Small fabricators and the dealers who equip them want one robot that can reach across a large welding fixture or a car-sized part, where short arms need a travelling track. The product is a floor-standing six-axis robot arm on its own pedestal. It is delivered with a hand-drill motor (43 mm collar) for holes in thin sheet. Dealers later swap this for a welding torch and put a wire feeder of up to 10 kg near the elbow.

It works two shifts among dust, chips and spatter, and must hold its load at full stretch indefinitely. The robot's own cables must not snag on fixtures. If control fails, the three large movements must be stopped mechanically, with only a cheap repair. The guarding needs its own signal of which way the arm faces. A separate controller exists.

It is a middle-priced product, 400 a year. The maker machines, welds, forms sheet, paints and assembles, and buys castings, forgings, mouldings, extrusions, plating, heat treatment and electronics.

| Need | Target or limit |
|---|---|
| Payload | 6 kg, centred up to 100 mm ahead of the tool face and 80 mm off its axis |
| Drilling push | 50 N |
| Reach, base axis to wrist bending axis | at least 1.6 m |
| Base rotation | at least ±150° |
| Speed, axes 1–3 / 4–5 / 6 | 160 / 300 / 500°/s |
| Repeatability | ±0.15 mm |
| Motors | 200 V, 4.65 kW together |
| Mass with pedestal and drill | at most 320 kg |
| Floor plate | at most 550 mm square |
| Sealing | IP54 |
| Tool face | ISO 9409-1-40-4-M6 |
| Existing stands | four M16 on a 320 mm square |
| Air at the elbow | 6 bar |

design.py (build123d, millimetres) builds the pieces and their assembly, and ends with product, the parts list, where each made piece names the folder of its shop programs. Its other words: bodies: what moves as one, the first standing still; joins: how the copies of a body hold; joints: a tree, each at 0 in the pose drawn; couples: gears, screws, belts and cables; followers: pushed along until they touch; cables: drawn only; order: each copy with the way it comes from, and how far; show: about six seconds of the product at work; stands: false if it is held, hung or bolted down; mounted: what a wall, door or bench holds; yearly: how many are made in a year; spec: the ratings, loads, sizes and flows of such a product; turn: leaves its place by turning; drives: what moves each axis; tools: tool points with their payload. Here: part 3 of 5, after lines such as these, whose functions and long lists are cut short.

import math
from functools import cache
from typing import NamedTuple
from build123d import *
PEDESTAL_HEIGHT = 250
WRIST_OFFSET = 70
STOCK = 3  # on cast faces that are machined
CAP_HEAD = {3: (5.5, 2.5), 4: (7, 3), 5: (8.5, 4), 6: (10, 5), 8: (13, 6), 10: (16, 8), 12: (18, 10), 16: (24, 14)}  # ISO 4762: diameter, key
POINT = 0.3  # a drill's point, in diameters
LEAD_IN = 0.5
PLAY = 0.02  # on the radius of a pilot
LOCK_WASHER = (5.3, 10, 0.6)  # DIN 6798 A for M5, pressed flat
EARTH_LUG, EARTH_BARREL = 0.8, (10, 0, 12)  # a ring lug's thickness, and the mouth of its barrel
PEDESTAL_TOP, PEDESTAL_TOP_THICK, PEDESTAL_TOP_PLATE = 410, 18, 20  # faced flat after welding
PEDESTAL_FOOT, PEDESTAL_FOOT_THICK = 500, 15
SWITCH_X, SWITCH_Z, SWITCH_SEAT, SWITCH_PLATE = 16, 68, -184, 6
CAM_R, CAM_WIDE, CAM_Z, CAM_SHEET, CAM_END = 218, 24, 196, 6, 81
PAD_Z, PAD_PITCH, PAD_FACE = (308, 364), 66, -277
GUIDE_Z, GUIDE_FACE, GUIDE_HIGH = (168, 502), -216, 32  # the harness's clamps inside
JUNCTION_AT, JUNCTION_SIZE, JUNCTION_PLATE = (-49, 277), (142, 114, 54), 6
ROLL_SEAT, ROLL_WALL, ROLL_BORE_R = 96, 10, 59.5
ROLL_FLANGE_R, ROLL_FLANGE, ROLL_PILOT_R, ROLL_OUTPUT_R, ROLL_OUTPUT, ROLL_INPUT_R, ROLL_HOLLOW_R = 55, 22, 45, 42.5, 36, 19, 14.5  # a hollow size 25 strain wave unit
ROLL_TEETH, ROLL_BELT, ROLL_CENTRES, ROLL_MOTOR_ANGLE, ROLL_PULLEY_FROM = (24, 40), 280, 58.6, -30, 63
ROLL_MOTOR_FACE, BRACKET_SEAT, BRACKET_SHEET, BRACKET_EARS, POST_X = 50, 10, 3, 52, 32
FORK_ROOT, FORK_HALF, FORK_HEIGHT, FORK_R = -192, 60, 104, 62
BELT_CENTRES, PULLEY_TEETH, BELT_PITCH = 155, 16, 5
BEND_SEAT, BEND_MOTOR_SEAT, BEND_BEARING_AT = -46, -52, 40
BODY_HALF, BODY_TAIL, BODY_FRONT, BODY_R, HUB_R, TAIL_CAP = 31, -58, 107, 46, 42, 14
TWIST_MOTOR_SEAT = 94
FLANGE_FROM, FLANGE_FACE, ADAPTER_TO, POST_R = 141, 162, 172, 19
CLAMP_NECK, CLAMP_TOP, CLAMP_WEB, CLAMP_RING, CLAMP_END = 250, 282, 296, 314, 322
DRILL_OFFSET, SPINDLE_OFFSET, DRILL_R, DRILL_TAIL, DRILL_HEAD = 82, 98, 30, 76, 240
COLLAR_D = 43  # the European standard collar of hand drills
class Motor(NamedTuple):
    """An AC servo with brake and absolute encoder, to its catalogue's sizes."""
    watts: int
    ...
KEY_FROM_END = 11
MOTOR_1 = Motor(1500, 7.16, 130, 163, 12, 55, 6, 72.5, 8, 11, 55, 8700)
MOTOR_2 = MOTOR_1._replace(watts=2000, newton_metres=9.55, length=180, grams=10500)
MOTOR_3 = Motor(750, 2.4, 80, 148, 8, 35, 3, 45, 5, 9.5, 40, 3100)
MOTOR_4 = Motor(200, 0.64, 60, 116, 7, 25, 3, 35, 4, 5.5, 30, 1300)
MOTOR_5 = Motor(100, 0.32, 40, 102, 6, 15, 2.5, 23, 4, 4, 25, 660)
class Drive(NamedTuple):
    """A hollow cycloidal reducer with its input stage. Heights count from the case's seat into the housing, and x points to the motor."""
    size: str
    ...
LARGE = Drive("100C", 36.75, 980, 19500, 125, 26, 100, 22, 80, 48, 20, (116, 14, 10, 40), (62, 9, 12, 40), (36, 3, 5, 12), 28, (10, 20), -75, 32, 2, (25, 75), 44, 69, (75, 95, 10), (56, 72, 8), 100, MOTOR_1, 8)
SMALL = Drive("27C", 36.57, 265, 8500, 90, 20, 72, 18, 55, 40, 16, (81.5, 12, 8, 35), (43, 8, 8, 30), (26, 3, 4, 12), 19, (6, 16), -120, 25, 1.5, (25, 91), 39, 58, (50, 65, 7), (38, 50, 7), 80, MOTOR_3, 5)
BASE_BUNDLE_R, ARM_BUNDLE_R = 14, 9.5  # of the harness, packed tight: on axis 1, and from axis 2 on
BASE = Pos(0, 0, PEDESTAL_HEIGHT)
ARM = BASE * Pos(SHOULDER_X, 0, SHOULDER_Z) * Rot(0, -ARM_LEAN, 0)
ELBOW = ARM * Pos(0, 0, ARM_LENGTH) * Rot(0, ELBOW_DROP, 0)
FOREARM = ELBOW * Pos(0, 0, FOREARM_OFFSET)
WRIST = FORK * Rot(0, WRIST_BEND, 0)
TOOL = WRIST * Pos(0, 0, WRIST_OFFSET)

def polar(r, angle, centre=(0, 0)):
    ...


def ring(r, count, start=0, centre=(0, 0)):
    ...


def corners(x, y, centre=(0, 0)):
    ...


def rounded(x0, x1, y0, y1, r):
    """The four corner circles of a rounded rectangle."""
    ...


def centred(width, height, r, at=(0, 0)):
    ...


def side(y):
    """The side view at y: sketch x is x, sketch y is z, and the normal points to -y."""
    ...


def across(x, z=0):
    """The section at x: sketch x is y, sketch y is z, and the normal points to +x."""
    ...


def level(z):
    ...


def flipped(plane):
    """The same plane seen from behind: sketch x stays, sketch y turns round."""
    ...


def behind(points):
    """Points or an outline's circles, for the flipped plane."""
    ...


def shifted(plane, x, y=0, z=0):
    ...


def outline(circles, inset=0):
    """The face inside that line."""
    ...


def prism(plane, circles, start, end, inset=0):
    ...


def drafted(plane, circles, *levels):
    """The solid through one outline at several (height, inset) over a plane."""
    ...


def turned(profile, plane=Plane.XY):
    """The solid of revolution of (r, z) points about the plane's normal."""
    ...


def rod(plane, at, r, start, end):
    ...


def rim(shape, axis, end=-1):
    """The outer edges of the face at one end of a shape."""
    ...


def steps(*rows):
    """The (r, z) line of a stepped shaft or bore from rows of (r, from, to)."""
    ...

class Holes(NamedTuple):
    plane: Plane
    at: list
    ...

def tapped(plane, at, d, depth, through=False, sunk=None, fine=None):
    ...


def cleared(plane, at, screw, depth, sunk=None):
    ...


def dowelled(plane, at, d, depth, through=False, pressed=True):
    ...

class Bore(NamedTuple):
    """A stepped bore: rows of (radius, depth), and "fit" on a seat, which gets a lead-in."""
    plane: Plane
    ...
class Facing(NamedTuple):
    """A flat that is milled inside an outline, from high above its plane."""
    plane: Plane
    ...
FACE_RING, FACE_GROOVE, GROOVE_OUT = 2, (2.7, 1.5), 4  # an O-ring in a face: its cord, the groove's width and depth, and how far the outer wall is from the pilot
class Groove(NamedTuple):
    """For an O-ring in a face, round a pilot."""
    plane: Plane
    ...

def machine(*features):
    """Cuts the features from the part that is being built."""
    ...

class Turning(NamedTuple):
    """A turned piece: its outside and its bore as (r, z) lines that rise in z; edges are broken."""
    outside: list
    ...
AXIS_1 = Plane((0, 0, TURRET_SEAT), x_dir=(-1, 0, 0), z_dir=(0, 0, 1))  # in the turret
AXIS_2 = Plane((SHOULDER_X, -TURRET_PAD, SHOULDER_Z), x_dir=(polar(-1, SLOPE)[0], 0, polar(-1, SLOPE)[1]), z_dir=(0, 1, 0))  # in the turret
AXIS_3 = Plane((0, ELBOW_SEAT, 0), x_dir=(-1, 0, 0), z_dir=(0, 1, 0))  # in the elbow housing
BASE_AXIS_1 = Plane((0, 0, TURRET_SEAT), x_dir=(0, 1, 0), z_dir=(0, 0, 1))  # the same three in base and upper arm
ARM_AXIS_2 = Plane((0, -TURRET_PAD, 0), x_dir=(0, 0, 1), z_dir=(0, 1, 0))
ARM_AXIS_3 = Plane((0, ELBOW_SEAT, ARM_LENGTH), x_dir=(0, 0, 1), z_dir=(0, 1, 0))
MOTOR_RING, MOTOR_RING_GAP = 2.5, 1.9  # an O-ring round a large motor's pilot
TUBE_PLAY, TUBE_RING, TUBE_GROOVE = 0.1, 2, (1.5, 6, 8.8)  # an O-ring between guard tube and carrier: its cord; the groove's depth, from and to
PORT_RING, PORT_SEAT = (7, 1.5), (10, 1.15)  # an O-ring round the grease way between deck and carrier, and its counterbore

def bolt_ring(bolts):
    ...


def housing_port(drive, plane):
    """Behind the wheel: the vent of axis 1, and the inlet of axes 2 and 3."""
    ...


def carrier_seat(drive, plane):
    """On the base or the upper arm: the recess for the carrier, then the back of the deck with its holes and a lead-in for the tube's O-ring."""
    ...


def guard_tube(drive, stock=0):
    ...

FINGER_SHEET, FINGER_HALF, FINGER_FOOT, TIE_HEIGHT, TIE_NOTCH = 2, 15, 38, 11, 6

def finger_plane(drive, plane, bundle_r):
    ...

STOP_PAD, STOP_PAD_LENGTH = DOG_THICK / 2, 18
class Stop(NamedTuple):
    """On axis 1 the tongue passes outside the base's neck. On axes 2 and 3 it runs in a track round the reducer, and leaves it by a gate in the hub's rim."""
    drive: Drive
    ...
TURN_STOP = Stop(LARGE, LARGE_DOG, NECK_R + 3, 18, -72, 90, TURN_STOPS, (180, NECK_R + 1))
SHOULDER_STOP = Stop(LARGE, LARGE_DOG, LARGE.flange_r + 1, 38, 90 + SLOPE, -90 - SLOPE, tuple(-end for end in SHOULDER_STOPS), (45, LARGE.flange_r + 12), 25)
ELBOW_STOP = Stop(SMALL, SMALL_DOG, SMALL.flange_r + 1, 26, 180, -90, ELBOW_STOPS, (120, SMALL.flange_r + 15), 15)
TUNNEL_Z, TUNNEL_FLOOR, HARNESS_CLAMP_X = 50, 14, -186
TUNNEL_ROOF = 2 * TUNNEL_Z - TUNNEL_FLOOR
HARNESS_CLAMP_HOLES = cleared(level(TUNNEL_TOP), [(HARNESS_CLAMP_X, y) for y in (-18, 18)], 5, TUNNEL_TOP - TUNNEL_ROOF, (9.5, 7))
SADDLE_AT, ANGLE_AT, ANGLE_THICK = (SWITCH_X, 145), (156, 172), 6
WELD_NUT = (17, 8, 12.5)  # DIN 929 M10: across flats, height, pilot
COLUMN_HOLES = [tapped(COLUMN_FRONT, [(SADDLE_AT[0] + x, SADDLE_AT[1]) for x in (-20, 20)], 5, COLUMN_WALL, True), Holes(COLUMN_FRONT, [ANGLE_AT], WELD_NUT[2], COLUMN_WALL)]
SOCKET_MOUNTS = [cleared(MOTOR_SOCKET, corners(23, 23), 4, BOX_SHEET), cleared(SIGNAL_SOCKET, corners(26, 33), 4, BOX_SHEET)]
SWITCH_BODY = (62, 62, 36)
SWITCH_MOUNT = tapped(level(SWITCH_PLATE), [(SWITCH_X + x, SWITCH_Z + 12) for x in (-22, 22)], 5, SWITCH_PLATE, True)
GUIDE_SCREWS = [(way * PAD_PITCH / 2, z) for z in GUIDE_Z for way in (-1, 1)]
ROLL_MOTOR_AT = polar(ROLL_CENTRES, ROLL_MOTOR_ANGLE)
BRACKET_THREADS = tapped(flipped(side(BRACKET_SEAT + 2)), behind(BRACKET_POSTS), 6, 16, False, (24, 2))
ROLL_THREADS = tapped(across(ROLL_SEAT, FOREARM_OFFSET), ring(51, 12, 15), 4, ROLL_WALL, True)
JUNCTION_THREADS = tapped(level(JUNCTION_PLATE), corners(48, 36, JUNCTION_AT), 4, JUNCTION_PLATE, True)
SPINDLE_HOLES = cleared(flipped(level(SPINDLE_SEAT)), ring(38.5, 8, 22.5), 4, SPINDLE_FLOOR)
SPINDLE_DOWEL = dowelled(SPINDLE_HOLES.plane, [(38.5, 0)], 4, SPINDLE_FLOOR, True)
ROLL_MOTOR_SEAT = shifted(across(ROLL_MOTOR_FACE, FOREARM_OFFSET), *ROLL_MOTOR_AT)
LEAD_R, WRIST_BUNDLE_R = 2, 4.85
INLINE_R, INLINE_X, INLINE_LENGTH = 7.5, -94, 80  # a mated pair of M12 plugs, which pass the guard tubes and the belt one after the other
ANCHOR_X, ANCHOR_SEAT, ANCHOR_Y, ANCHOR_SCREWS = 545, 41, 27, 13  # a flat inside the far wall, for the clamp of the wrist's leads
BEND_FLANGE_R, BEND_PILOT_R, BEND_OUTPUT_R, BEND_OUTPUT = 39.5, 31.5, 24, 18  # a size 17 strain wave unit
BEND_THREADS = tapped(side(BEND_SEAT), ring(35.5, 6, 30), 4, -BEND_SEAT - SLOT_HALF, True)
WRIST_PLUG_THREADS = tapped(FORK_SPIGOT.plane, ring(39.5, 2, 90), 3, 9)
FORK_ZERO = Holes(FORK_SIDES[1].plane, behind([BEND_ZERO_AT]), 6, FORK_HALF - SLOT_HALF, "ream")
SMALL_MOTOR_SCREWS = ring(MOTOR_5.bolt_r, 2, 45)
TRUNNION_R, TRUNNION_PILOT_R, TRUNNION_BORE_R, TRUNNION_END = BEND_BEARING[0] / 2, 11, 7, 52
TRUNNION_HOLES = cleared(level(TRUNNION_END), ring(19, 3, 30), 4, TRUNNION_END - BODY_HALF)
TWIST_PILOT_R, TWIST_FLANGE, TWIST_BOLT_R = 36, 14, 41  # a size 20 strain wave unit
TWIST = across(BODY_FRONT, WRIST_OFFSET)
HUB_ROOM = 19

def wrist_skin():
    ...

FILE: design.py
@cache
def wrist_room():
    with BuildPart() as room:
        add(prism(across(0, WRIST_OFFSET), centred(46, 48, 5), BODY_TAIL + 12, TWIST_MOTOR_SEAT))
        add(rod(across(0, WRIST_OFFSET), (0, 0), 18, BODY_TAIL - STOCK - 4, 0))
        add(rod(TWIST, (0, 0), TWIST_PILOT_R - STOCK, TWIST_MOTOR_SEAT + STOCK - BODY_FRONT, STOCK + 4))
        add(prism(across(0, WRIST_OFFSET), centred(46, 48, 5), 80, TWIST_MOTOR_SEAT + STOCK + 1))
        add(prism(side(0), [(0, 0, 33), (-26, 50, 13)], -HUB_ROOM, HUB_ROOM))
    return room.part


HUB_SIDES = [Facing(plane, [(0, 0, 33)], STOCK + 1) for plane in (side(-BODY_HALF), flipped(side(BODY_HALF)))]
HUB_RECESS = Bore(HUB_SIDES[0].plane, [(BEND_OUTPUT_R + PLAY, BODY_HALF + BEND_SEAT + BEND_OUTPUT, "fit")])
HUB_BORE = Bore(HUB_SIDES[1].plane, [(TRUNNION_PILOT_R, BODY_HALF - HUB_ROOM + 1, "fit")])
HUB_HOLES = cleared(HUB_SIDES[1].plane, ring(18, 6), 4, 2 * BODY_HALF - 3, (8, BODY_HALF + HUB_ROOM + 1))
HUB_THREADS = tapped(HUB_SIDES[1].plane, TRUNNION_HOLES.at, 4, BODY_HALF - HUB_ROOM, True)
HUB_DOWEL = dowelled(HUB_RECESS.plane.offset(-HUB_RECESS.rows[0][1]), [polar(18, 30)], 6, -BEND_SEAT - BEND_OUTPUT - HUB_ROOM, True)
BODY_ZERO = Holes(HUB_SIDES[1].plane, FORK_ZERO.at, 6, 12, "ream", False)
BODY_FACE = Facing(TWIST, [(0, 0, BODY_R + 2)])
BODY_BORE = Bore(TWIST, [(TWIST_PILOT_R + PLAY, BODY_FRONT - TWIST_MOTOR_SEAT, "fit")])
TWIST_THREADS = tapped(TWIST, ring(TWIST_BOLT_R, 8, 22.5), 4, 13)
TWIST_PLATE_THREADS = tapped(TWIST.offset(TWIST_MOTOR_SEAT - BODY_FRONT), ring(30, 2, 90), 3, 9)
TAIL_FACE = Facing(flipped(across(BODY_TAIL, WRIST_OFFSET)), centred(64, 70, 2))
TAIL_THREADS = tapped(TAIL_FACE.plane, corners(17.5, 19), 4, 12, True)


def make_wrist_body():
    with BuildPart() as body:
        add(wrist_skin())
        add(wrist_room(), mode=Mode.SUBTRACT)
        machine(*HUB_SIDES, HUB_RECESS, HUB_BORE, HUB_HOLES, HUB_THREADS, HUB_DOWEL, BODY_ZERO, BODY_FACE, BODY_BORE, TWIST_THREADS, TWIST_PLATE_THREADS, TAIL_FACE, TAIL_THREADS)
    return body.part


CAP_OUTLINE, CAP_EDGE = centred(59, 64, 12), 6
CAP_HOLES = cleared(level(TAIL_CAP), TAIL_THREADS.at, 4, TAIL_CAP, (8, 6))


def make_tail_cap():
    with BuildPart() as cap:
        extrude(outline(CAP_OUTLINE), TAIL_CAP, dir=(0, 0, 1))
        fillet(rim(cap, Axis.Z), CAP_EDGE)
        machine(CAP_HOLES)
    return cap.part


# From here on the turned pieces have z along axis 6

TWIST_PLATE_TOP = BODY_FRONT - 5
TWIST_PLATE = Turning(steps((TWIST_PILOT_R - 0.01, TWIST_MOTOR_SEAT, TWIST_PLATE_TOP - 0.2)), steps((MOTOR_5.pilot_r + PLAY, TWIST_MOTOR_SEAT, TWIST_PLATE_TOP - 0.2)))
TWIST_PLATE_HOLES = [cleared(level(TWIST_PLATE_TOP - 0.2), TWIST_PLATE_THREADS.at, 3, 7.8, (6, 3.3)), tapped(level(TWIST_PLATE_TOP - 0.2), SMALL_MOTOR_SCREWS, 4, 7.8, True)]

# An O-ring in each face, inside all four screw holes, keeps the unit's grease from the motor's room; the unit stands 0.2 off the plate
TWIST_PLATE_GROOVES = [Groove(flipped(level(TWIST_MOTOR_SEAT)), MOTOR_5.pilot_r), Groove(TWIST_PLATE_HOLES[0].plane, MOTOR_5.pilot_r, FACE_GROOVE[1] - 0.2)]


def make_twist_motor_plate():
    with BuildPart() as plate:
        add(TWIST_PLATE.solid())
        machine(*TWIST_PLATE_HOLES, *TWIST_PLATE_GROOVES)
    return plate.part


# ISO 9409-1-40-4-M6: pilot 50, recess 25 H7, four M6 and a 6 H7 dowel hole on 40
TOOL_FLANGE = Turning(steps((15 - PLAY, FLANGE_FROM - 3, FLANGE_FROM), (35, FLANGE_FROM, FLANGE_FACE - 5), (25 - PLAY, FLANGE_FACE - 5, FLANGE_FACE)), steps((0, FLANGE_FROM - 3, FLANGE_FACE - 6), (12.5, FLANGE_FACE - 6, FLANGE_FACE)))
FLANGE_HOLES = cleared(level(FLANGE_FACE - 5), ring(29.5, 6, 30), 4, FLANGE_FACE - 5 - FLANGE_FROM, (7.5, 5))
FLANGE_THREADS = tapped(level(FLANGE_FACE), ring(20, 4, 45), 6, 11)
FLANGE_DOWEL = Holes(level(FLANGE_FACE), [(0, 20)], 6, 9, "ream", False)  # left open for each tool's own pin
OUTPUT_DOWEL = dowelled(FLANGE_HOLES.plane, [(29.5, 0)], 4, FLANGE_HOLES.depth, True)


def make_tool_flange():
    with BuildPart() as flange:
        add(TOOL_FLANGE.solid())
        machine(FLANGE_HOLES, FLANGE_THREADS, FLANGE_DOWEL, OUTPUT_DOWEL)
    return flange.part


ADAPTER_FROM, POST_PILOT_R, POST_SEAT_R, POST_FLANGE = FLANGE_FACE - 4, 10, 17, 8
ADAPTER = Turning(steps((34, ADAPTER_FROM, ADAPTER_TO)), steps((25, ADAPTER_FROM, FLANGE_FACE), (POST_PILOT_R, FLANGE_FACE, ADAPTER_TO)))
ADAPTER_HOLES = cleared(level(ADAPTER_TO), FLANGE_THREADS.at, 6, ADAPTER_TO - FLANGE_FACE, (11, 6.5))
ADAPTER_DOWEL = dowelled(level(ADAPTER_TO), FLANGE_DOWEL.at, 6, ADAPTER_TO - FLANGE_FACE, True)
ADAPTER_THREADS = tapped(level(ADAPTER_TO), ring(29.5, 4), 4, ADAPTER_TO - ADAPTER_FROM, True)
POST = Turning(steps((POST_PILOT_R - PLAY, ADAPTER_TO - 4, ADAPTER_TO), (34, ADAPTER_TO, ADAPTER_TO + POST_FLANGE), (POST_R, ADAPTER_TO + POST_FLANGE, CLAMP_NECK), (POST_SEAT_R - PLAY, CLAMP_NECK, CLAMP_END)))
POST_HOLES = cleared(level(ADAPTER_TO + POST_FLANGE), ADAPTER_THREADS.at, 4, POST_FLANGE)
POST_DOWEL = dowelled(level(ADAPTER_TO), [polar(29.5, 22.5)], 4, ADAPTER_TO - ADAPTER_FROM, True)
POST_DOWEL_HOLE = dowelled(POST_HOLES.plane, POST_DOWEL.at, 4, POST_FLANGE, True, False)
CROSS_SCREW_AT = (CLAMP_TOP + CLAMP_END) / 2 + 3
POST_THREAD = tapped(flipped(across(-POST_SEAT_R + PLAY, CROSS_SCREW_AT)), [(0, 0)], 8, 20)


def make_adapter():
    with BuildPart() as adapter:
        add(ADAPTER.solid())
        machine(ADAPTER_HOLES, ADAPTER_DOWEL, ADAPTER_THREADS, POST_DOWEL)
    return adapter.part


def make_post():
    with BuildPart() as post:
        add(POST.solid())
        machine(POST_HOLES, POST_DOWEL_HOLE, POST_THREAD)
    return post.part


CLAMP_DRUM, CLAMP_NECK_R, CLAMP_EYE, CLAMP_SLIT = (0, 0, 41), 30, (0, SPINDLE_OFFSET, 38), 2
CLAMP_OUTLINE = [CLAMP_DRUM, (72, 50, -42), CLAMP_EYE, (-72, 50, -42)]
CLAMP_BORES = [Bore(level(CLAMP_END), [(POST_SEAT_R, CLAMP_END - CLAMP_NECK + 0.5, "fit")]), Bore(shifted(level(CLAMP_RING), *CLAMP_EYE[:2]), [(COLLAR_D / 2, CLAMP_RING - CLAMP_TOP + 0.5, "fit")])]
CROSS_HOLE = cleared(flipped(across(-CLAMP_DRUM[2], CROSS_SCREW_AT)), [(0, 0)], 8, CLAMP_DRUM[2] - POST_SEAT_R + 1, (14, 9))
PINCH_AT = (SPINDLE_OFFSET + 29, 0)
PINCH_HOLE = cleared(flipped(across(-30, (CLAMP_TOP + CLAMP_RING) / 2)), [PINCH_AT], 6, 29, (11, 11))
PINCH_THREAD = tapped(across(28, (CLAMP_TOP + CLAMP_RING) / 2), [PINCH_AT], 6, 28 - CLAMP_SLIT / 2, True)


def make_drill_clamp():
    """Sits on the post; a pinch screw draws its slit eye shut round the drill's collar."""
    with BuildPart() as clamp:
        extrude(level(CLAMP_TOP) * outline(CLAMP_OUTLINE), CLAMP_WEB - CLAMP_TOP, dir=(0, 0, 1))
        add(prism(Plane.XY, [CLAMP_DRUM], CLAMP_TOP, CLAMP_END))
        add(prism(Plane.XY, [CLAMP_EYE], CLAMP_TOP, CLAMP_RING))
        add(rod(Plane.XY, (0, 0), CLAMP_NECK_R, CLAMP_NECK, CLAMP_TOP))
        with BuildSketch(level(CLAMP_TOP)):
            with Locations(CLAMP_EYE[:2]):
                Rectangle(CLAMP_SLIT, CLAMP_EYE[2] + 1, align=(Align.CENTER, Align.MIN))
        extrude(amount=CLAMP_RING - CLAMP_TOP, mode=Mode.SUBTRACT)
        machine(*CLAMP_BORES, CROSS_HOLE, PINCH_HOLE, PINCH_THREAD)
    return clamp.part


# Bought parts, to their catalogues' sizes

RUN = 0.05  # between the parts of a unit that turn in each other
BUTTON_HEAD = {4: (7.6, 2.2, 2.5), 5: (9.5, 2.75, 3)}  # ISO 7380: diameter, height, key
PAN_HEAD = {3: (5.6, 2.4), 4: (8, 3.1)}  # ISO 7045: diameter, height


def hexagon(plane, flats, start, end):
    return Solid.extrude(plane.offset(start) * Face(Wire.make_polygon(ring(flats / math.sqrt(3), 6))), plane.z_dir * (end - start))


def sleeve(outside, inside=(), edge=LEAD_IN):
    return Turning(steps(*outside), steps(*inside), edge).solid()


@cache
def make_screw(standard, d, length):
    with BuildPart() as screw:
        add(turned([(0, -length), (0.4 * d, -length), (d / 2, 0.1 * d - length), (d / 2, 0), (0, 0)]))
        if standard == "ISO4026":
            add(hexagon(Plane.XY, d / 2, -0.6 * d, 0), mode=Mode.SUBTRACT)
        elif standard == "ISO4762":
            across_head, key = CAP_HEAD[d]
            add(turned([(0, 0), (across_head / 2, 0), (across_head / 2, 0.9 * d), (across_head / 2 - 0.1 * d, d), (0, d)]))
            add(hexagon(Plane.XY, key, 0.45 * d, d), mode=Mode.SUBTRACT)
        else:
            across_head, high, *key = (BUTTON_HEAD if standard == "ISO7380" else PAN_HEAD)[d]
            r, rise, top = across_head / 2, (0.15 if key else 0.42) * high, (0.42 if key else 0.6) * across_head / 2
            with BuildSketch(Plane.XZ):
                with BuildLine():
                    Polyline((top, high), (0, high), (0, 0), (r, 0), (r, rise))
                    RadiusArc((r, rise), (top, high), -1.2 * high)
                make_face()
            revolve(axis=Axis.Z)
            add(hexagon(Plane.XY, key[0], 0.35 * high, high) if key else [prism(Plane.XY, centred(*size, 0.1), 0.45 * high, high) for size in ((d, d / 5), (d / 5, d))], mode=Mode.SUBTRACT)
    return screw.part


def make_nut(d, flats, high):
    with BuildPart() as nut:
        add(hexagon(Plane.XY, flats, 0, high))
        add(sleeve([(flats / 2 + 0.15 * d, 0, high)], [(d / 2, 0, high)], 0.01), mode=Mode.INTERSECT)
    return nut.part


def make_weld_nut():
    flats, high, pilot = WELD_NUT
    with BuildPart() as nut:
        add([make_nut(10, flats, high), turned([(5, -1), (pilot / 2 - 0.1, -1), (pilot / 2 - 0.1, 0), (5, 0)])])
    return nut.part


def make_circlip(r, wide, thick, eye):
    """For a groove of radius r; it is widest across from its two eyes."""
    with BuildPart() as clip:
        with BuildSketch():
            with Locations((-0.24 * wide, 0)):
                Circle(r + 0.76 * wide)
            with Locations((r + 0.55 * wide, 0)):
                RectangleRounded(1.2 * wide, 6.4 * eye, eye)
            Circle(r, mode=Mode.SUBTRACT)
            Rectangle(2 * r, 1.2 * eye, align=(Align.MIN, Align.CENTER), mode=Mode.SUBTRACT)
            with Locations(ring(1.9 * eye, 2, 90, (r + 0.55 * wide, 0))):
                Circle(eye / 2, mode=Mode.SUBTRACT)
        extrude(amount=thick)
    return clip.part


def make_washer(bore, outside, thick):
    with BuildPart() as washer:
        add(turned([(bore / 2, 0), (outside / 2, 0), (outside / 2, thick), (bore / 2, thick)]))
    return washer.part


def make_earth_lug():
    bore, outside, _ = LOCK_WASHER
    out, _, high = EARTH_BARREL
    with BuildPart() as lug:
        with BuildSketch():
            Circle(outside / 2)
            Rectangle(out, 5, align=(Align.MIN, Align.CENTER))
            Circle(bore / 2, mode=Mode.SUBTRACT)
        extrude(amount=EARTH_LUG)
        add(rod(Plane.XY, (out, 0), 3, 0, high))
        add(rod(Plane.XY, (out, 0), 1.8, 4, high), mode=Mode.SUBTRACT)
    return lug.part


def make_dowel(d, length):
    with BuildPart() as dowel:
        add(sleeve([(d / 2, 0, length)], edge=0.1 * d))
    return dowel.part


def make_diamond_pin(d, length, pressed, under=0):
    """Above its pressed end it bears only on two lands, toward +y and -y."""
    with BuildPart() as pin:
        add(make_dowel(d, length))
        with BuildSketch(level(pressed)):
            Circle(d)
            Polygon((0.35 * d, 0), (0, 0.8 * d), (-0.35 * d, 0), (0, -0.8 * d), align=None, mode=Mode.SUBTRACT)
        extrude(amount=length, mode=Mode.SUBTRACT)
        if under:
            with BuildSketch(level(pressed)):
                Circle(d)
                Circle((d - under) / 2, mode=Mode.SUBTRACT)
            extrude(amount=length, mode=Mode.SUBTRACT)
    return pin.part


def make_stop_pad():
    """A length of half-round profile, glued to an edge of a dog's tongue."""
    with BuildPart() as pad:
        Cylinder(STOP_PAD, STOP_PAD_LENGTH, rotation=(90, 0, 0))
        split(bisect_by=Plane.XY)
    return pad.part


def build_bush(bore_r, mouth):
    """Lines the mouth of a bore that runs toward +z."""
    with BuildPart() as bush:
        add(sleeve([(bore_r + 3, mouth - 2, mouth), (bore_r, mouth, mouth + 10)], [(bore_r - 1.5, mouth - 2, mouth + 10)], 0.7))
    return bush.part


def make_edge_bush(drive):
    return build_bush(*guard_tube(drive).inside[0])


def make_trunnion_bush():
    return build_bush(TRUNNION_BORE_R, 0)


def make_o_ring(bore, cord):
    with BuildPart() as o_ring:
        Torus((bore + cord) / 2, cord / 2)
    return o_ring.part


KEYS = {3: (3, 1.8, 14), 5: (5, 3, 16), 6: (6, 3.5, 16), 8: (7, 4, 20)}  # DIN 6885 A by width: height, depth in the shaft, length


def key_body(width, shaft_r, z):
    """A round-ended key in the +x side of a shaft along z."""
    high, deep, long = KEYS[width]
    return prism(across(shaft_r - deep, z), [(0, way * (long - width) / 2, width / 2) for way in (-1, 1)], 0, high)


def make_key(width):
    with BuildPart() as key:
        add(key_body(width, 0, 0))
    return key.part


def make_bearing_ring(size, outer):
    """The inner ring with its row of balls, or the outer ring."""
    bore, outside, wide = size
    split, ball = bore / 2 + 0.275 * (outside - bore), (outside - bore) / 10
    race = lambda gap: [(split + gap, 0, 0.3 * wide - gap), (split + ball + gap, 0.3 * wide - gap, 0.7 * wide + gap), (split + gap, 0.7 * wide + gap, wide)]
    with BuildPart() as bearing:
        add(sleeve([(outside / 2, 0, wide)], race(RUN), 0.3) if outer else sleeve(race(0), [(bore / 2, 0, wide)], 0.3))
    return bearing.part


def make_lip_seal(size):
    """Its open side is on z = 0."""
    r, outside, wide = size[0] / 2, size[1] / 2, size[2]
    with BuildPart() as seal:
        add(turned([(outside - 1.8, 0), (outside - 0.4, 0), (outside, 0.4), (outside, wide - 0.4), (outside - 0.4, wide), (r + 0.6, wide), (r + 0.6, 4), (r - 0.2, 2.4), (r - 0.2, 1.8), (r + 1, 0.8), (r + 2, 0.8), (r + 2, wide - 2), (outside - 1.8, wide - 2)]))
    return seal.part


def make_nipple(d, flats):
    with BuildPart() as nipple:
        add(turned([(0, -5.5), (d / 2, -5.5), (d / 2, 0), (2.2, 3), (2.2, 6), (3.25, 7.5), (3.25, 8.5), (2, 10), (0, 10)]))
        add(hexagon(Plane.XY, flats, 0, 3))
    return nipple.part


def make_gland(leads=0):
    """With an insert for so many of the wrist's leads, or else for one cable."""
    with BuildPart() as gland:
        add(turned([(0, -8), *steps((8, -8, 0), (7.6, 0, 5.5), (10.6, 5.5, 19)), (10, 20.5), (7.6, 25), (0, 25)]))
        add(hexagon(Plane.XY, 19, 0, 3.5))
        add(rod(Plane.XY, (0, 0), 5, -8, 12 if leads else 25), mode=Mode.SUBTRACT)
        for at in ring(LEAD_ASIDE, leads):
            add(rod(Plane.XY, at, LEAD_R, 0, 25), mode=Mode.SUBTRACT)
    return gland.part


def make_eyebolt():
    with BuildPart() as eyebolt:
        add(turned([(0, -20.5), (5, -20.5), (6, -19.5), (6, 0), (15, 0), (15, 4), (9, 12), (0, 12)]))
        with Locations(across(0, 27)):
            Torus(21, 6)
    return eyebolt.part


BUFFER_HIGH, BUFFER_WEB = 30, 10


def make_buffer():
    """The last catch for the upper arm, should its stop dog give way. Its steel insert is drawn in one with it"""
    with BuildPart() as buffer:
        add(turned([(5.5, 0), (27, 0), (27, BUFFER_HIGH - 8), (21, BUFFER_HIGH), (11, BUFFER_HIGH), (11, BUFFER_WEB), (5.5, BUFFER_WEB)]))
    return buffer.part


# Motors: the flange's face is on z = 0, the shaft points to +z, the plugs lie on +x or, on the smallest, at the back


def motor_plugs(motor):
    """Where the power cable and the encoder cable enter, and the way that they run."""
    if motor.frame < 50:
        return [(Vector(way * 3, 3, -motor.length), Vector(0, 0, 1)) for way in (-1, 1)]
    return [(Vector(0.585 * motor.frame, way * 0.23 * motor.frame, -back * motor.length), Vector(0, 0, -1)) for way, back in ((-1, 0.44), (1, 0.7))]


def motor_holes(motor):
    return cleared(flipped(level(-motor.flange)), ring(motor.bolt_r, 4, 45), motor.bolt, motor.flange)


def rotor_rows(motor, gap=0):
    neck = motor.shaft_r + 2 + gap
    return [(neck, -0.66 * motor.length - gap, -0.55 * motor.length - gap), (0.24 * motor.frame + gap, -0.55 * motor.length - gap, gap - 2 * motor.flange), (neck, gap - 2 * motor.flange, motor.pilot)]


def motor_notch(motor):
    """How far from the middle the frame's corners are cut away for the screws."""
    return motor.bolt_r / math.sqrt(2) - CAP_HEAD[motor.bolt][0] / 2 - 0.6


def make_stator(motor):
    """Frame, brake and encoder, with both plugs on."""
    frame, brake_end, back = motor.frame, -0.76 * motor.length, -motor.length + 6 * (motor.frame < 50)
    notch = motor_notch(motor)
    with BuildPart() as stator:
        add(prism(Plane.XY, centred(frame, frame, frame / 16), brake_end, 0))
        add([prism(Plane.XY, centred(frame, frame, motor.bolt / 2 + 1, at), brake_end, -motor.flange) for at in corners(notch + frame / 2, notch + frame / 2)], mode=Mode.SUBTRACT)
        add(sleeve([(0.43 * frame, back, brake_end)], edge=2))
        add(sleeve([(motor.pilot_r, -1, motor.pilot)]))
        if frame < 50:
            add(prism(Plane.XY, centred(16, 10, 2, (0, 3)), -motor.length, back))
        for at, _ in motor_plugs(motor) if frame >= 50 else ():
            add(rod(Plane.XY, (at.X, at.Y), 0.06 * frame, at.Z - 0.2 * frame, at.Z))
            add(prism(across(0, at.Z - 0.2 * frame), centred(0.16 * frame, 0.16 * frame, 0.04 * frame, (at.Y, 0)), 0.3 * frame, 0.665 * frame))
        add(turned([(0, rotor_rows(motor, RUN)[0][1]), *steps(*rotor_rows(motor, RUN)), (0, motor.pilot)]), mode=Mode.SUBTRACT)
        machine(motor_holes(motor))
    return stator.part


def shaft_thread(motor):
    return tapped(level(motor.shaft), [(0, 0)], *motor.end_thread)


def shaft_flat(motor):
    """What a flat takes from a small motor's shaft."""
    return prism(Plane.XY, centred(4, 12, 0.5, (motor.shaft_r + 1.5, 0)), motor.pilot + 2, motor.shaft + 2)


def make_rotor(motor, keyed=False):
    """With keyway and end thread for a pinion or wave generator, or else with a flat."""
    rows = rotor_rows(motor)
    with BuildPart() as rotor:
        add(sleeve([*rows[:2], (*rows[2][:2], motor.shoulder), (motor.shaft_r, motor.shoulder, motor.shaft)]))
        if keyed:
            add(key_body(motor.key, motor.shaft_r, motor.shaft - KEY_FROM_END), mode=Mode.SUBTRACT)
            machine(shaft_thread(motor))
        else:
            add(shaft_flat(motor), mode=Mode.SUBTRACT)
    return rotor.part


# Cycloidal reducers, in their drive's frame


def case_holes(drive):
    return cleared(flipped(level(-drive.flange)), bolt_ring(drive.case_bolts), drive.case_bolts[2], drive.flange)


def carrier_threads(drive):
    return tapped(flipped(level(-drive.output)), bolt_ring(drive.output_bolts), drive.output_bolts[2], drive.output_bolts[3] - drive.deck + 2)


def main_bearing_rows(drive, start, gap=0):
    return [(drive.output_r + gap, start, -drive.flange - gap), (drive.output_r + 8 + gap, -drive.flange - gap, 2 + gap), (drive.output_r + gap, 2 + gap, drive.spigot)]


def centre_shaft_rows(drive, end, gap=0):
    r = drive.bearing[0] / 2 + gap
    return [(r + 3, 4 - gap, 10 + gap), (r, 10 + gap, end)]


CASE_RING, CASE_GROOVE = 3, (2.5, 8, 12)  # an O-ring round the spigot: its cord; the groove's depth, from and to


def make_reducer_case(drive):
    nose, (deep, start, end) = 8 - drive.output, CASE_GROOVE
    with BuildPart() as case:
        add(sleeve([(drive.pilot_r, nose, -drive.flange), (drive.flange_r, -drive.flange, 0), (drive.pilot_r, 0, start), (drive.pilot_r - deep, start, end), (drive.pilot_r, end, drive.spigot)], main_bearing_rows(drive, nose, RUN)))
        machine(case_holes(drive))
    return case.part


def make_reducer_carrier(drive):
    """With the three crankshafts' spur gears, and a grease way between two of them."""
    spur = 0.29 * drive.output_r
    with BuildPart() as carrier:
        add(sleeve(main_bearing_rows(drive, -drive.output), [(drive.tube_r + TUBE_PLAY, -drive.output, 4 - RUN), *centre_shaft_rows(drive, drive.spigot, RUN)]))
        for at in ring(drive.bearing[0] / 2 + 5.2 + spur, 3, 60):
            add(Pos(*at) * sleeve([(7, drive.spigot - 1, drive.spigot + 2), (spur, drive.spigot + 2, drive.spigot + 12)]))
        face = carrier_threads(drive).plane
        machine(carrier_threads(drive), Holes(face, [drive.grease_at], 5, drive.output + drive.spigot), dowelled(face, behind([drive.dowel_at]), drive.dowel[0], drive.dowel[1] / 2 + 1, pressed=False))
    return carrier.part


def make_centre_shaft(drive):
    r, end = drive.bearing[0] / 2, drive.wheel_to + drive.bearing[2]
    with BuildPart() as shaft:
        add(sleeve([*centre_shaft_rows(drive, drive.spigot + 2), (r + 5, drive.spigot + 2, drive.wheel_from), (r, drive.wheel_from, end)], [(drive.tube_r + 1, 4, end)]))
        add(key_body(drive.key, r, (drive.wheel_from + drive.wheel_to) / 2), mode=Mode.SUBTRACT)
    return shaft.part


# The strain wave units of axes 4 to 6: the case's seat is on z = 0, the output points to +z

ROLL_CASE_HOLES = cleared(level(ROLL_FLANGE), ROLL_THREADS.at, 4, ROLL_FLANGE)
ROLL_OUTPUT_THREADS = tapped(level(ROLL_OUTPUT), SPINDLE_HOLES.at, 4, 10)
BEND_CASE_HOLES = cleared(flipped(level(-10)), BEND_THREADS.at, 4, 10)
BEND_OUTPUT_THREADS = tapped(level(BEND_OUTPUT), HUB_HOLES.at, 4, 10)
TWIST_OUTPUT = FLANGE_FROM - BODY_FRONT
TWIST_CASE_HOLES = cleared(level(TWIST_FLANGE), TWIST_THREADS.at, 4, TWIST_FLANGE)
TWIST_OUTPUT_THREADS = tapped(level(TWIST_OUTPUT), FLANGE_HOLES.at, 4, 11)
PULLEY_FROM, PULLEY_LENGTH, BELT_WIDE = -FORK_HALF - 1, 17, 9


class Pulley(NamedTuple):
    """For an HTD 5M belt, with two flanges and a set screw in its hub."""
    teeth: int
    bore_r: float

    @property
    def r(self):
        return self.teeth * BELT_PITCH / (2 * math.pi) - 0.57

    @property
    def thread(self):
        return tapped(across(self.bore_r + 5.5, 2.5), [(0, 0)], 3, 5.5, True)


BEND_PULLEY, ROLL_MOTOR_PULLEY, ROLL_INPUT_PULLEY = Pulley(PULLEY_TEETH, MOTOR_5.shaft_r), Pulley(ROLL_TEETH[0], MOTOR_4.shaft_r), Pulley(ROLL_TEETH[1], ROLL_INPUT_R)


def roll_rows(gap=0):
    return [(ROLL_INPUT_R + gap, -ROLL_WALL, 2 - gap), (30 + gap, 2 - gap, 12)], [(ROLL_OUTPUT_R + 2 + gap, 12 + RUN - gap, 19 + gap), (ROLL_OUTPUT_R + gap, 19 + gap, ROLL_OUTPUT)]


def bend_rows(gap=0):
    """The wave generator, then the output with its crossed-roller race."""
    return [(6 + gap, -10, -7 - gap), (19 + gap, -7 - gap, 3)], [(BEND_OUTPUT_R + 2 + gap, 3 + RUN - gap, 9 + gap), (BEND_OUTPUT_R + gap, 9 + gap, BEND_OUTPUT)]


def twist_rows(gap=0):
    return [(10 + gap, -5, -1 - gap), (23 + gap, -1 - gap, 16)], [(34.5 + gap, 16 + RUN - gap, 24 + gap), (33.5 + gap, 24 + gap, TWIST_OUTPUT)]


WAVE_HOLE = cleared(level(twist_rows()[0][1][2]), [(0, 0)], MOTOR_5.end_thread[0], 3.5)
FLANGE_RING, FLANGE_RING_SEAT = (12, FACE_RING), 4.5  # under the tool flange's pilot


def build_unit_case(outside, rows, holes):
    wave, output = rows(RUN)
    with BuildPart() as case:
        add(sleeve(outside))
        add(turned([(0, wave[0][1]), *steps(*wave, *output), (0, output[-1][2])]), mode=Mode.SUBTRACT)
        machine(holes)
    return case.part


def make_roll_case():
    return build_unit_case([(ROLL_PILOT_R, -ROLL_WALL, 0), (ROLL_FLANGE_R, 0, ROLL_FLANGE)], roll_rows, ROLL_CASE_HOLES)


def make_roll_input():
    rows, end = roll_rows()[0], ROLL_PULLEY_FROM - ROLL_SEAT
    with BuildPart() as wave:
        add(sleeve([(ROLL_INPUT_R, end, rows[0][2]), rows[1]], [(ROLL_HOLLOW_R, end, rows[1][2])]))
        add(prism(Plane.XY, centred(4, 12, 0.5, (ROLL_INPUT_R + 1.5, 0)), end, end + 8), mode=Mode.SUBTRACT)
    return wave.part


def make_roll_output():
    rows = roll_rows()[1]
    with BuildPart() as output:
        add(sleeve(rows, [(ROLL_HOLLOW_R, rows[0][1], ROLL_OUTPUT)]))
        machine(ROLL_OUTPUT_THREADS, dowelled(ROLL_OUTPUT_THREADS.plane, SPINDLE_DOWEL.at, 4, 6, pressed=False))
    return output.part


def make_bend_case():
    return build_unit_case([(BEND_FLANGE_R, -10, 0), (BEND_PILOT_R, 0, 12)], bend_rows, BEND_CASE_HOLES)


def make_twist_case():
    return build_unit_case([(TWIST_PILOT_R, -5, 0), (BODY_R, 0, TWIST_FLANGE), (TWIST_PILOT_R + 1, TWIST_FLANGE, 28)], twist_rows, TWIST_CASE_HOLES)


def make_bend_input():
    end = PULLEY_FROM - PULLEY_LENGTH - BEND_SEAT
    with BuildPart() as wave:
        add(sleeve([(MOTOR_5.shaft_r, end, -10), *bend_rows()[0]]))
        add(prism(Plane.XY, centred(4, 12, 0.5, (MOTOR_5.shaft_r + 1.5, 0)), end, -12), mode=Mode.SUBTRACT)
    return wave.part


def make_twist_input():
    """Keyed to its motor's shaft; an end screw draws its hub against the shaft's shoulder."""
    face, (hub, cam) = TWIST_MOTOR_SEAT - BODY_FRONT, twist_rows()[0]
    start, floor = face + MOTOR_5.shoulder, face + MOTOR_5.shaft + 0.5
    with BuildPart() as wave:
        add(sleeve([(hub[0], start, hub[2]), cam], [(MOTOR_5.shaft_r + PLAY / 2, start, floor), (WAVE_HOLE.d / 2, floor, cam[2])], 0.2))
        with BuildSketch(level(start)):
            Rectangle(MOTOR_5.shaft_r + 1.4, MOTOR_5.key, align=(Align.MIN, Align.CENTER))  # DIN 6885
        extrude(amount=floor - start, mode=Mode.SUBTRACT)
    return wave.part


def make_bend_output():
    with BuildPart() as output:
        add(sleeve(bend_rows()[1]))
        machine(BEND_OUTPUT_THREADS, dowelled(BEND_OUTPUT_THREADS.plane, behind(HUB_DOWEL.at), 6, 8, pressed=False))
    return output.part


def make_twist_output():
    """The end screw and fresh grease go in through its middle, which the tool flange closes."""
    with BuildPart() as output:
        add(sleeve(twist_rows()[1]))
        machine(Bore(level(TWIST_OUTPUT), [(15, 3.5, "fit"), (FLANGE_RING[0] / 2 + FACE_RING + 0.2, FLANGE_RING_SEAT), (4, TWIST_OUTPUT)]), TWIST_OUTPUT_THREADS, dowelled(TWIST_OUTPUT_THREADS.plane, OUTPUT_DOWEL.at, 4, 7, pressed=False))
    return output.part


def make_pulley(pulley):
    flange_r = pulley.r + 2.3
    with BuildPart() as part:
        add(sleeve([(pulley.bore_r + pulley.thread.depth, 0, 5), (flange_r, 5, 6), (pulley.r, 6, PULLEY_LENGTH - 1), (flange_r, PULLEY_LENGTH - 1, PULLEY_LENGTH)], [(pulley.bore_r + PLAY / 2, 0, PULLEY_LENGTH)], 0.2))
        add([rod(Plane.XY, at, 1.6, 6, PULLEY_LENGTH - 1) for at in ring(pulley.r - 0.55, pulley.teeth)], mode=Mode.SUBTRACT)
        machine(pulley.thread)
    return part.part


def make_belt(driven, driver, driver_at):
    """Its teeth are left off"""
    run = [(0, 0, driven.r), (*driver_at, driver.r)]
    with BuildPart() as belt:
        with BuildSketch(level(11 - BELT_WIDE / 2)):
            add(outline(run, -1.7))
            add(outline(run), mode=Mode.SUBTRACT)
        extrude(amount=BELT_WIDE)
    return belt.part


WRIST_PLUG_IN, WRIST_PLUG_OUT = 6, 34
WRIST_PLUG_HOLES = cleared(level(3), WRIST_PLUG_THREADS.at, 3, 3)


def make_wrist_connector():
    """Lies across the fork's root, so that the wrist is wired on the bench and comes off in one"""
    ears = [(*at, 5.5) for at in WRIST_PLUG_HOLES.at]
    with BuildPart() as connector:
        add(prism(Plane.XY, [ears[1], (8, -24, 4), (8, 24, 4), ears[0], (-8, 24, 4), (-8, -24, 4)], 0, WRIST_PLUG_HOLES.depth))
        add(prism(Plane.XY, centred(18, 58, 3), -WRIST_PLUG_IN, 14))
        add(drafted(Plane.XY, centred(20, 60, 4), (14, 0), (26, 0), (WRIST_PLUG_OUT, 3)))
        machine(WRIST_PLUG_HOLES)
    return connector.part


def make_inline_plugs():
    """A cable socket and its plug, each with a knurled nut and a moulded grip that holds its lead."""
    end = INLINE_LENGTH / 2
    half = [(LEAD_R + 1.5, end), (5, end - 9), (INLINE_R, end - 12), (INLINE_R, 14), (6, 13), (6, 11), (INLINE_R, 10.5), (INLINE_R, 1), (6, 0.5)]
    with BuildPart() as pair:
        add(turned([(0, -end), *[(r, -z) for r, z in half], *half[::-1], (0, end)]))
    return pair.part


# What the connector box carries: the panel's outer face is on z = 0

SOCKET_FLANGE, SOCKET_DEEP, PLUG_LENGTH = 4, 16, 105
SOCKET_HOLES = [cleared(level(SOCKET_FLANGE), holes.at, 4, SOCKET_FLANGE) for holes in SOCKET_MOUNTS]


def make_motor_connector():
    with BuildPart() as connector:
        add(prism(Plane.XY, centred(58, 58, 6), 0, SOCKET_FLANGE))
        add(sleeve([(21, -SOCKET_DEEP, 1), (23, 1, 14), (27, 14, 38), (23, 38, 52), (19, 52, 84), (21, 84, PLUG_LENGTH - 6), (14, PLUG_LENGTH - 6, PLUG_LENGTH)], edge=1))
        add(hexagon(Plane.XY, 46, 56, 74))
        with Locations(level(26)):
            with PolarLocations(27, 18):
                Box(2, 3, 18, mode=Mode.SUBTRACT)
        machine(SOCKET_HOLES[0])
    return connector.part


def make_signal_connector():
    with BuildPart() as connector:
        add(prism(Plane.XY, centred(64, 78, 5), 0, SOCKET_FLANGE))
        add(rod(Plane.XY, (0, 0), 18, -SOCKET_DEEP, 1))
        add(prism(Plane.XY, centred(42, 70, 5), 1, 24))
        add(drafted(Plane.XY, centred(42, 74, 7), (24, 0), (60, 0), (PLUG_LENGTH - 18, 3)))
        add(hexagon(Plane.XY, 30, PLUG_LENGTH - 19, PLUG_LENGTH - 8))
        add(sleeve([(12, PLUG_LENGTH - 9, PLUG_LENGTH)], edge=2))
        machine(SOCKET_HOLES[1])
    return connector.part


BUTTON_DEEP, BARB_DEEP = 26, 18


def make_release_button():
    """Its knob is turned to the one axis whose brake may be opened; a line on it is the pointer."""
    with BuildPart() as button:
        add(sleeve([(7, -BUTTON_DEEP, -14), (8, -14, 0), (12, 0, 7), (6, 7, 15), (20, 15, 23)], edge=1))
        add(prism(Plane.XY, centred(26, 2, 0.5, (3, 0)), 22, 23), mode=Mode.SUBTRACT)
    return button.part


def make_air_fitting(elbow):
    """A bulkhead fitting with a barb for the hose; the inlet has an elbow and a quick coupling."""
    mouth = flipped(across(0, 13))
    with BuildPart() as fitting:
        add(sleeve([(2.6, -BARB_DEEP, -9), (5, -9, 1)], edge=0.3))
        add(hexagon(Plane.XY, 16, 0, 4))
        if elbow:
            add([prism(Plane.XY, centred(18, 18, 3), 4, 22), hexagon(mouth, 19, 8, 26), rod(mouth, (0, 0), 7, 25, 34), hexagon(mouth, 17, 33, 52)])
            add([rod(Plane.XY, (0, 0), 2, -BARB_DEEP, 14), rod(mouth, (0, 0), 2.5, -3, 52)], mode=Mode.SUBTRACT)
        else:
            add(sleeve([(6, 3, 14)]))
            add(rod(Plane.XY, (0, 0), 2, -BARB_DEEP, 14), mode=Mode.SUBTRACT)
    return fitting.part


# A harness clamp lies along z, with its seat toward +y. Its screws squeeze a rubber liner onto the bundle; the halves are drawn as one
LINER, CLAMP_HALF = 4, 9
HARNESS_CLAMP_THREADS = tapped(flipped(side(TUNNEL_ROOF - TUNNEL_Z)), [(y, 0) for x, y in HARNESS_CLAMP_HOLES.at], 5, 15)
FOREARM_CLAMP_THREADS = tapped(flipped(side(ANCHOR_SEAT - ANCHOR_Y)), ring(ANCHOR_SCREWS, 2), 5, 12)
ARM_CLAMP_HOLES = cleared(side(-GUIDE_HIGH / 2), [(x, 0) for x, z in GUIDE_SCREWS[:2]], 8, GUIDE_HIGH)


def build_clamp(block, bundle_r, holes):
    with BuildPart() as clamp:
        add(prism(Plane.XY, block, -CLAMP_HALF, CLAMP_HALF))
        add(rod(Plane.XY, (0, 0), bundle_r + LINER, -CLAMP_HALF, CLAMP_HALF), mode=Mode.SUBTRACT)
        machine(holes)
    return clamp.part


def make_harness_clamp():
    """Hangs under the tunnel's roof, and holds the bundle where its twist on axis 1 begins."""
    return build_clamp(rounded(-30, 30, -26, TUNNEL_ROOF - TUNNEL_Z, 5), BASE_BUNDLE_R, HARNESS_CLAMP_THREADS)


def make_arm_clamp():
    """Stands on two posts in the upper arm, and holds the bundle where its twist on axis 2 or 3 begins."""
    return build_clamp(centred(PAD_PITCH + 22, GUIDE_HIGH, 3), ARM_BUNDLE_R, ARM_CLAMP_HOLES)


def make_forearm_clamp():
    """Holds the wrist's leads where their twist on axis 4 ends; a loop beyond it lets their plug be drawn out of the tube."""
    return build_clamp(rounded(-ANCHOR_SCREWS - 6, ANCHOR_SCREWS + 6, -13, ANCHOR_SEAT - ANCHOR_Y, 3), WRIST_BUNDLE_R, FOREARM_CLAMP_THREADS)


def make_liner(bundle_r):
    with BuildPart() as liner:
        add(sleeve([(bundle_r + LINER, -CLAMP_HALF, CLAMP_HALF)], [(bundle_r, -CLAMP_HALF, CLAMP_HALF)], 1))
    return liner.part


# The zone switch stands on its plate's outer face; y is up

PLUNGER_OUT, ROLLER_R, PLUNGER_TRAVEL, SWITCH_HEAD = 18, 9, 2, 30
SWITCH_TOP = SWITCH_Z + SWITCH_BODY[1]
PLUNGER = Plane((SWITCH_X, 0, PLUNGER_OUT), x_dir=(1, 0, 0), z_dir=(0, 1, 0))
SWITCH_HOLES = cleared(level(SWITCH_BODY[2]), SWITCH_MOUNT.at, 5, SWITCH_BODY[2], (9.5, SWITCH_BODY[2] - 10))
SWITCH_GLAND_END = SWITCH_Z - 30


def plunger_rows(gap=0):
    start = SWITCH_TOP + 6
    return [(9 + gap, start - 3 * bool(gap), start + 4 + PLUNGER_TRAVEL * bool(gap)), (6 + gap, start + 4 + PLUNGER_TRAVEL * bool(gap), CAM_Z - ROLLER_R)]


def make_switch_body():
    wide, high, deep = SWITCH_BODY
    with BuildPart() as switch:
        add(prism(Plane.XY, centred(wide, high, 4, (SWITCH_X, SWITCH_Z + high / 2)), 0, deep))
        add(prism(level(deep), centred(wide - 8, high - 26, 2, (SWITCH_X, SWITCH_Z + high / 2 + 8)), 0, 1.5))
        add([rod(level(deep), at, 2.5, 1, 2.8) for at in corners(wide / 2 - 8, high / 2 - 17, (SWITCH_X, SWITCH_Z + high / 2 + 8))])
        add(prism(PLUNGER, centred(wide - 14, deep - 6, 4), SWITCH_TOP - 1, SWITCH_TOP + SWITCH_HEAD))
        add(PLUNGER * sleeve([(8, SWITCH_GLAND_END, SWITCH_Z - 14), (11, SWITCH_Z - 14, SWITCH_Z + 1)], edge=1))
        add(PLUNGER * sleeve([(11, SWITCH_TOP, SWITCH_TOP + SWITCH_HEAD + 10)], edge=1))
        add(PLUNGER * sleeve(plunger_rows(RUN), edge=0.01), mode=Mode.SUBTRACT)
        machine(SWITCH_HOLES)
    return switch.part


def make_plunger():
    with BuildPart() as plunger:
        add(PLUNGER * sleeve(plunger_rows()))
        add(rod(Plane.XY, (SWITCH_X, CAM_Z - ROLLER_R), ROLLER_R, PLUNGER_OUT - 3, PLUNGER_OUT + 3))
    return plunger.part

SADDLE_HOLES = cleared(level(8), [(x - SADDLE_AT[0], 0) for x, z in COLUMN_HOLES[0].at], 5, 8)
SADDLE_OUT, CONDUIT_D = 13, 18


def make_saddle():
    with BuildPart() as saddle:
        add(prism(Plane.XY, [(way * 21, 0, 8) for way in (-1, 1)], 0, 8))
        add(prism(side(0), rounded(-13.5, 13.5, 0, SADDLE_OUT + 13, 6), -8, 8))
        add(rod(side(0), (0, SADDLE_OUT), CONDUIT_D / 2, -8, 8), mode=Mode.SUBTRACT)
        machine(SADDLE_HOLES)
    return saddle.part


# The junction box, on its plate's outer face

JUNCTION_WALL, JUNCTION_LID, JUNCTION_RAIL = 2.5, 14, 12
JUNCTION_RIM = JUNCTION_SIZE[2] - JUNCTION_LID
JUNCTION_OUTLINE = centred(*JUNCTION_SIZE[:2], 7)
JUNCTION_HOLES = cleared(level(JUNCTION_WALL), [(x - JUNCTION_AT[0], y - JUNCTION_AT[1]) for x, y in JUNCTION_THREADS.at], 4, JUNCTION_WALL)
LID_THREADS = tapped(level(JUNCTION_RIM), corners(JUNCTION_SIZE[0] / 2 - 8, JUNCTION_SIZE[1] / 2 - 8), 4, 14)
JUNCTION_LID_HOLES = cleared(level(JUNCTION_SIZE[2]), LID_THREADS.at, 4, JUNCTION_LID, (9, 8))
# Mains in, tool line out, earth bond
JUNCTION_GLANDS = [tapped(Plane(at, z_dir=way), [(0, 0)], 16, 6, True, fine=1.5) for at, way in (((-JUNCTION_SIZE[0] / 2, -19, 20), (-1, 0, 0)), ((JUNCTION_SIZE[0] / 2, -19, 20), (1, 0, 0)), ((33, JUNCTION_SIZE[1] / 2, 20), (0, 1, 0)))]
TIE_AT, TIE_WIDE, TIE_THICK = (-33, 11), 3.6, 1


def make_junction_box():
    """With a terminal block."""
    with BuildPart() as box:
        add(prism(Plane.XY, JUNCTION_OUTLINE, 0, JUNCTION_RIM))
        add(prism(Plane.XY, JUNCTION_OUTLINE, JUNCTION_WALL, JUNCTION_RIM, JUNCTION_WALL), mode=Mode.SUBTRACT)
        add([rod(Plane.XY, at, 6.5, 1, JUNCTION_RIM) for at in LID_THREADS.at])
        add([rod(gland.plane, (0, 0), 11, -gland.depth, -1) for gland in JUNCTION_GLANDS])
        add(prism(Plane.XY, centred(2 * JUNCTION_RAIL, 56, 1, (0, -8)), 1, 26))
        machine(JUNCTION_HOLES, LID_THREADS, *JUNCTION_GLANDS)
    return box.part


def make_junction_lid():
    top = JUNCTION_SIZE[2]
    with BuildPart() as lid:
        add(prism(Plane.XY, JUNCTION_OUTLINE, JUNCTION_RIM, top))
        fillet(rim(lid, Axis.Z), 2)
        add(prism(Plane.XY, JUNCTION_OUTLINE, JUNCTION_RIM, top - JUNCTION_WALL, JUNCTION_WALL), mode=Mode.SUBTRACT)
        add([rod(Plane.XY, at, 6.5, JUNCTION_RIM, top - 2) for at in LID_THREADS.at])
        with Locations([(way * (JUNCTION_SIZE[0] / 2 - 19), 0, top) for way in (-1, 1)]):
            Box(1, JUNCTION_SIZE[1], 1.6, mode=Mode.SUBTRACT)
        machine(JUNCTION_LID_HOLES)
    return lid.part


KINK = 0.05  # where a tie is drawn over an edge
BOX_LOOP = rounded(-JUNCTION_SIZE[0] / 2, JUNCTION_SIZE[0] / 2, -JUNCTION_PLATE, JUNCTION_SIZE[2], KINK)
LEAD_ASIDE = 2.5  # the wrist's four leads lie in pairs on the bend motor
LEAD_OUT = MOTOR_5.frame / 2 + LEAD_R


def bundle_loop(bundle_r):
    """Round the bundle and through the notches of its bracket."""
    neck = FINGER_HALF - math.sqrt(TIE_NOTCH**2 - TIE_WIDE**2) / 2
    *back, left, right = rounded(0, FINGER_SHEET, -neck, neck, KINK)
    return [(-bundle_r, 0, bundle_r), *([right, *back, left] if bundle_r < neck else back)]


def inline_loop():
    """Round four pairs of plugs and through the notches of their rail."""
    return [*[(-INLINE_R * row, INLINE_R * way, INLINE_R) for row, way in ((1, 1), (3, 1), (3, -1), (1, -1))], *bundle_loop(FINGER_HALF)[1:]]


def motor_loop():
    """Round the bend motor and the leads that lie on it."""
    x, y = MOTOR_5.frame / 2 - KINK, motor_notch(MOTOR_5) - KINK
    half = [(x, -y, KINK), (x, y, KINK), (y, x, KINK), (LEAD_ASIDE, LEAD_OUT, LEAD_R), (-LEAD_ASIDE, LEAD_OUT, LEAD_R), (-y, x, KINK)]
    return half + [(-a, -b, r) for a, b, r in half]


def make_cable_tie(loop):
    """Its head is left off"""
    with BuildPart() as tie:
        add(prism(Plane.XY, loop, -TIE_WIDE / 2, TIE_WIDE / 2, -TIE_THICK))
        add(prism(Plane.XY, loop, -TIE_WIDE / 2, TIE_WIDE / 2), mode=Mode.SUBTRACT)
    return tie.part


# The drill: z along axis 6

DRILL_BOOT, COLLAR_END, CHUCK_END, BIT_R, BIT_END = DRILL_TAIL - 14, CLAMP_RING + 4, 364, 3, 380
DRILL_MOTOR, DRILL_SPINDLE = shifted(Plane.XY, 0, DRILL_OFFSET), shifted(Plane.XY, 0, SPINDLE_OFFSET)


def spindle_rows(gap=0):
    return [(16 + gap, 254 - gap, 266 + gap), (7.5 + gap, 266 + gap, CLAMP_END)]


def make_drill_housing():
    with BuildPart() as housing:
        add(drafted(DRILL_MOTOR, centred(2 * DRILL_R, 2 * DRILL_R, 17), (DRILL_TAIL, 7), (DRILL_TAIL + 4, 3.5), (140, 1.5), (178, 0)))
        add(DRILL_MOTOR * turned([(0, 150), (DRILL_R - 3, 150), (DRILL_R + 1, 170), (DRILL_R + 1.5, DRILL_HEAD), (0, DRILL_HEAD)]))
        add(drafted(DRILL_MOTOR, rounded(-14, 14, 0, 42, 8), (176, 7.5), (200, 1), (DRILL_HEAD, 0)))
        add(prism(DRILL_MOTOR, centred(12, 8, 2, (0, 40)), 208, 230))  # the switch's slider
        add([prism(across(0), centred(3, 22, 1, (DRILL_OFFSET + y, 150)), way * 25, way * 34) for y in (-9, -3, 3, 9) for way in (-1, 1)], mode=Mode.SUBTRACT)
        add(DRILL_MOTOR * turned([(0, DRILL_BOOT), (5, DRILL_BOOT), (9, DRILL_TAIL + 1), (0, DRILL_TAIL + 1)]))
    return housing.part


def make_drill_head():
    with BuildPart() as head:
        add(drafted(Plane.XY, [(0, DRILL_OFFSET, DRILL_R + 2), (0, SPINDLE_OFFSET, DRILL_R + 1)], (DRILL_HEAD, 0), (CLAMP_TOP - 10, 0), (CLAMP_TOP, 5)))
        add(DRILL_SPINDLE * sleeve([(COLLAR_D / 2, CLAMP_TOP - 2, COLLAR_END)]))
        add(DRILL_SPINDLE * sleeve(spindle_rows(RUN), edge=0.01), mode=Mode.SUBTRACT)
    return head.part


def make_chuck():
    """With a stub drill in it."""
    with BuildPart() as chuck:
        add(DRILL_SPINDLE * turned([(0, 254), *steps(*spindle_rows(), (17, CLAMP_END, 348)), (11, 358), (6, 358), (4.5, CHUCK_END), (BIT_R, CHUCK_END), (BIT_R, BIT_END - 2 * POINT * BIT_R), (0, BIT_END)]))
    return chuck.part


# Where everything stands

COLUMN_PLACE, TOP_PLACE = Pos(0, 0, PEDESTAL_FOOT_THICK), Pos(0, 0, PEDESTAL_HEIGHT - PEDESTAL_TOP_THICK)
AXIS_4, AXIS_6 = FOREARM * across(0).location, TOOL * across(0).location
AXIS_5 = WRIST * flipped(side(0)).location


def on(frame, plane, x=0, y=0, z=0):
    return frame * shifted(plane, x, y, z).location


def seats(frame, holes, lift=0):
    return [frame * seat for seat in holes.seats(lift)]


class Main(NamedTuple):
    """One of axes 1 to 3."""
    name: str
    size: str
    number: int  # among the axes of its size
    drive: Drive
    motor: Motor
    case: Location
    carrier: Location
    housing: str  # the bodies of case and carrier
    driven: str
    plugs: float  # the way that the motor's plugs face
    bundle_r: float
    stop: Stop

    @property
    def rotor(self):
        return self.case * Pos(self.drive.distance, 0, self.drive.motor_seat) * Rot(180, 0, 0)

    @property
    def stator(self):
        return self.rotor * Rot(0, 0, self.plugs)

    @property
    def pinion(self):
        return self.case * Pos(self.drive.distance, 0, self.drive.wheel_from)

    @property
    def bearing(self):
        return self.case * Pos(0, 0, self.drive.wheel_to)

    @property
    def motor_key(self):
        return self.rotor * Pos(self.motor.shaft_r, 0, self.motor.shaft - KEY_FROM_END)

    @property
    def wheel_key(self):
        return self.case * Pos(self.drive.bearing[0] / 2, 0, (self.drive.wheel_from + self.drive.wheel_to) / 2)

    @property
    def finger(self):
        return on(self.case, finger_plane(self.drive, Plane.XY, self.bundle_r))

    @property
    def dog(self):
        return on(self.case, self.stop.slot(Plane.XY))

    @property
    def motor_ring(self):
        return self.rotor * Pos(0, 0, (FACE_GROOVE[1] if self.motor.short_pilot else MOTOR_RING_GAP) / 2)

    @property
    def port(self):
        return seats(self.case, housing_port(self.drive, Plane.XY))[0]

    @property
    def port_ring(self):
        return self.carrier * Pos(*self.drive.grease_at, -self.drive.output - PORT_SEAT[1] / 2)

    @property
    def vent(self):
        return self.port if self.driven == "base" else on(self.carrier, carrier_seat(self.drive, Plane.XY)[1].plane, *self.drive.grease_at)

    @property
    def vented(self):
        """The body that has the vent."""
        return self.housing if self.driven == "base" else self.driven

    def carrier_seats(self, lift=0):
        return seats(self.carrier, carrier_seat(self.drive, Plane.XY)[2], lift)

    def shared(self, *pieces):
        """Its copies of the pieces that the axes of one size share."""
        return [f"{self.size} {piece}-{self.number}" for piece in pieces]


TURN = Main("Turn", "Large", 1, LARGE, MOTOR_1, on(BASE, AXIS_1), on(BASE, BASE_AXIS_1), "turret", "base", 180, BASE_BUNDLE_R, TURN_STOP)
LIFT = Main("Shoulder", "Large", 2, LARGE, MOTOR_2, on(BASE, AXIS_2), on(ARM, ARM_AXIS_2), "turret", "upper arm", -90, ARM_BUNDLE_R, SHOULDER_STOP)
REACH = Main("Elbow", "Small", 1, SMALL, MOTOR_3, on(ELBOW, AXIS_3), on(ARM, ARM_AXIS_3), "elbow housing", "upper arm", 180, ARM_BUNDLE_R, ELBOW_STOP)
LARGE_AXES, MAIN_AXES = [TURN, LIFT], [TURN, LIFT, REACH]

ROLL_UNIT, ROLL_ROTOR = AXIS_4 * Pos(0, 0, ROLL_SEAT), on(ELBOW, ROLL_MOTOR_SEAT)
ROLL_STATOR = ROLL_ROTOR * Rot(0, 0, 90)
ROLL_PULLEYS = [AXIS_4 * Pos(*at, ROLL_PULLEY_FROM) for at in (ROLL_MOTOR_AT, (0, 0))]
BRACKET_WASHERS = seats(ELBOW, BRACKET_THREADS, BRACKET_SHEET)
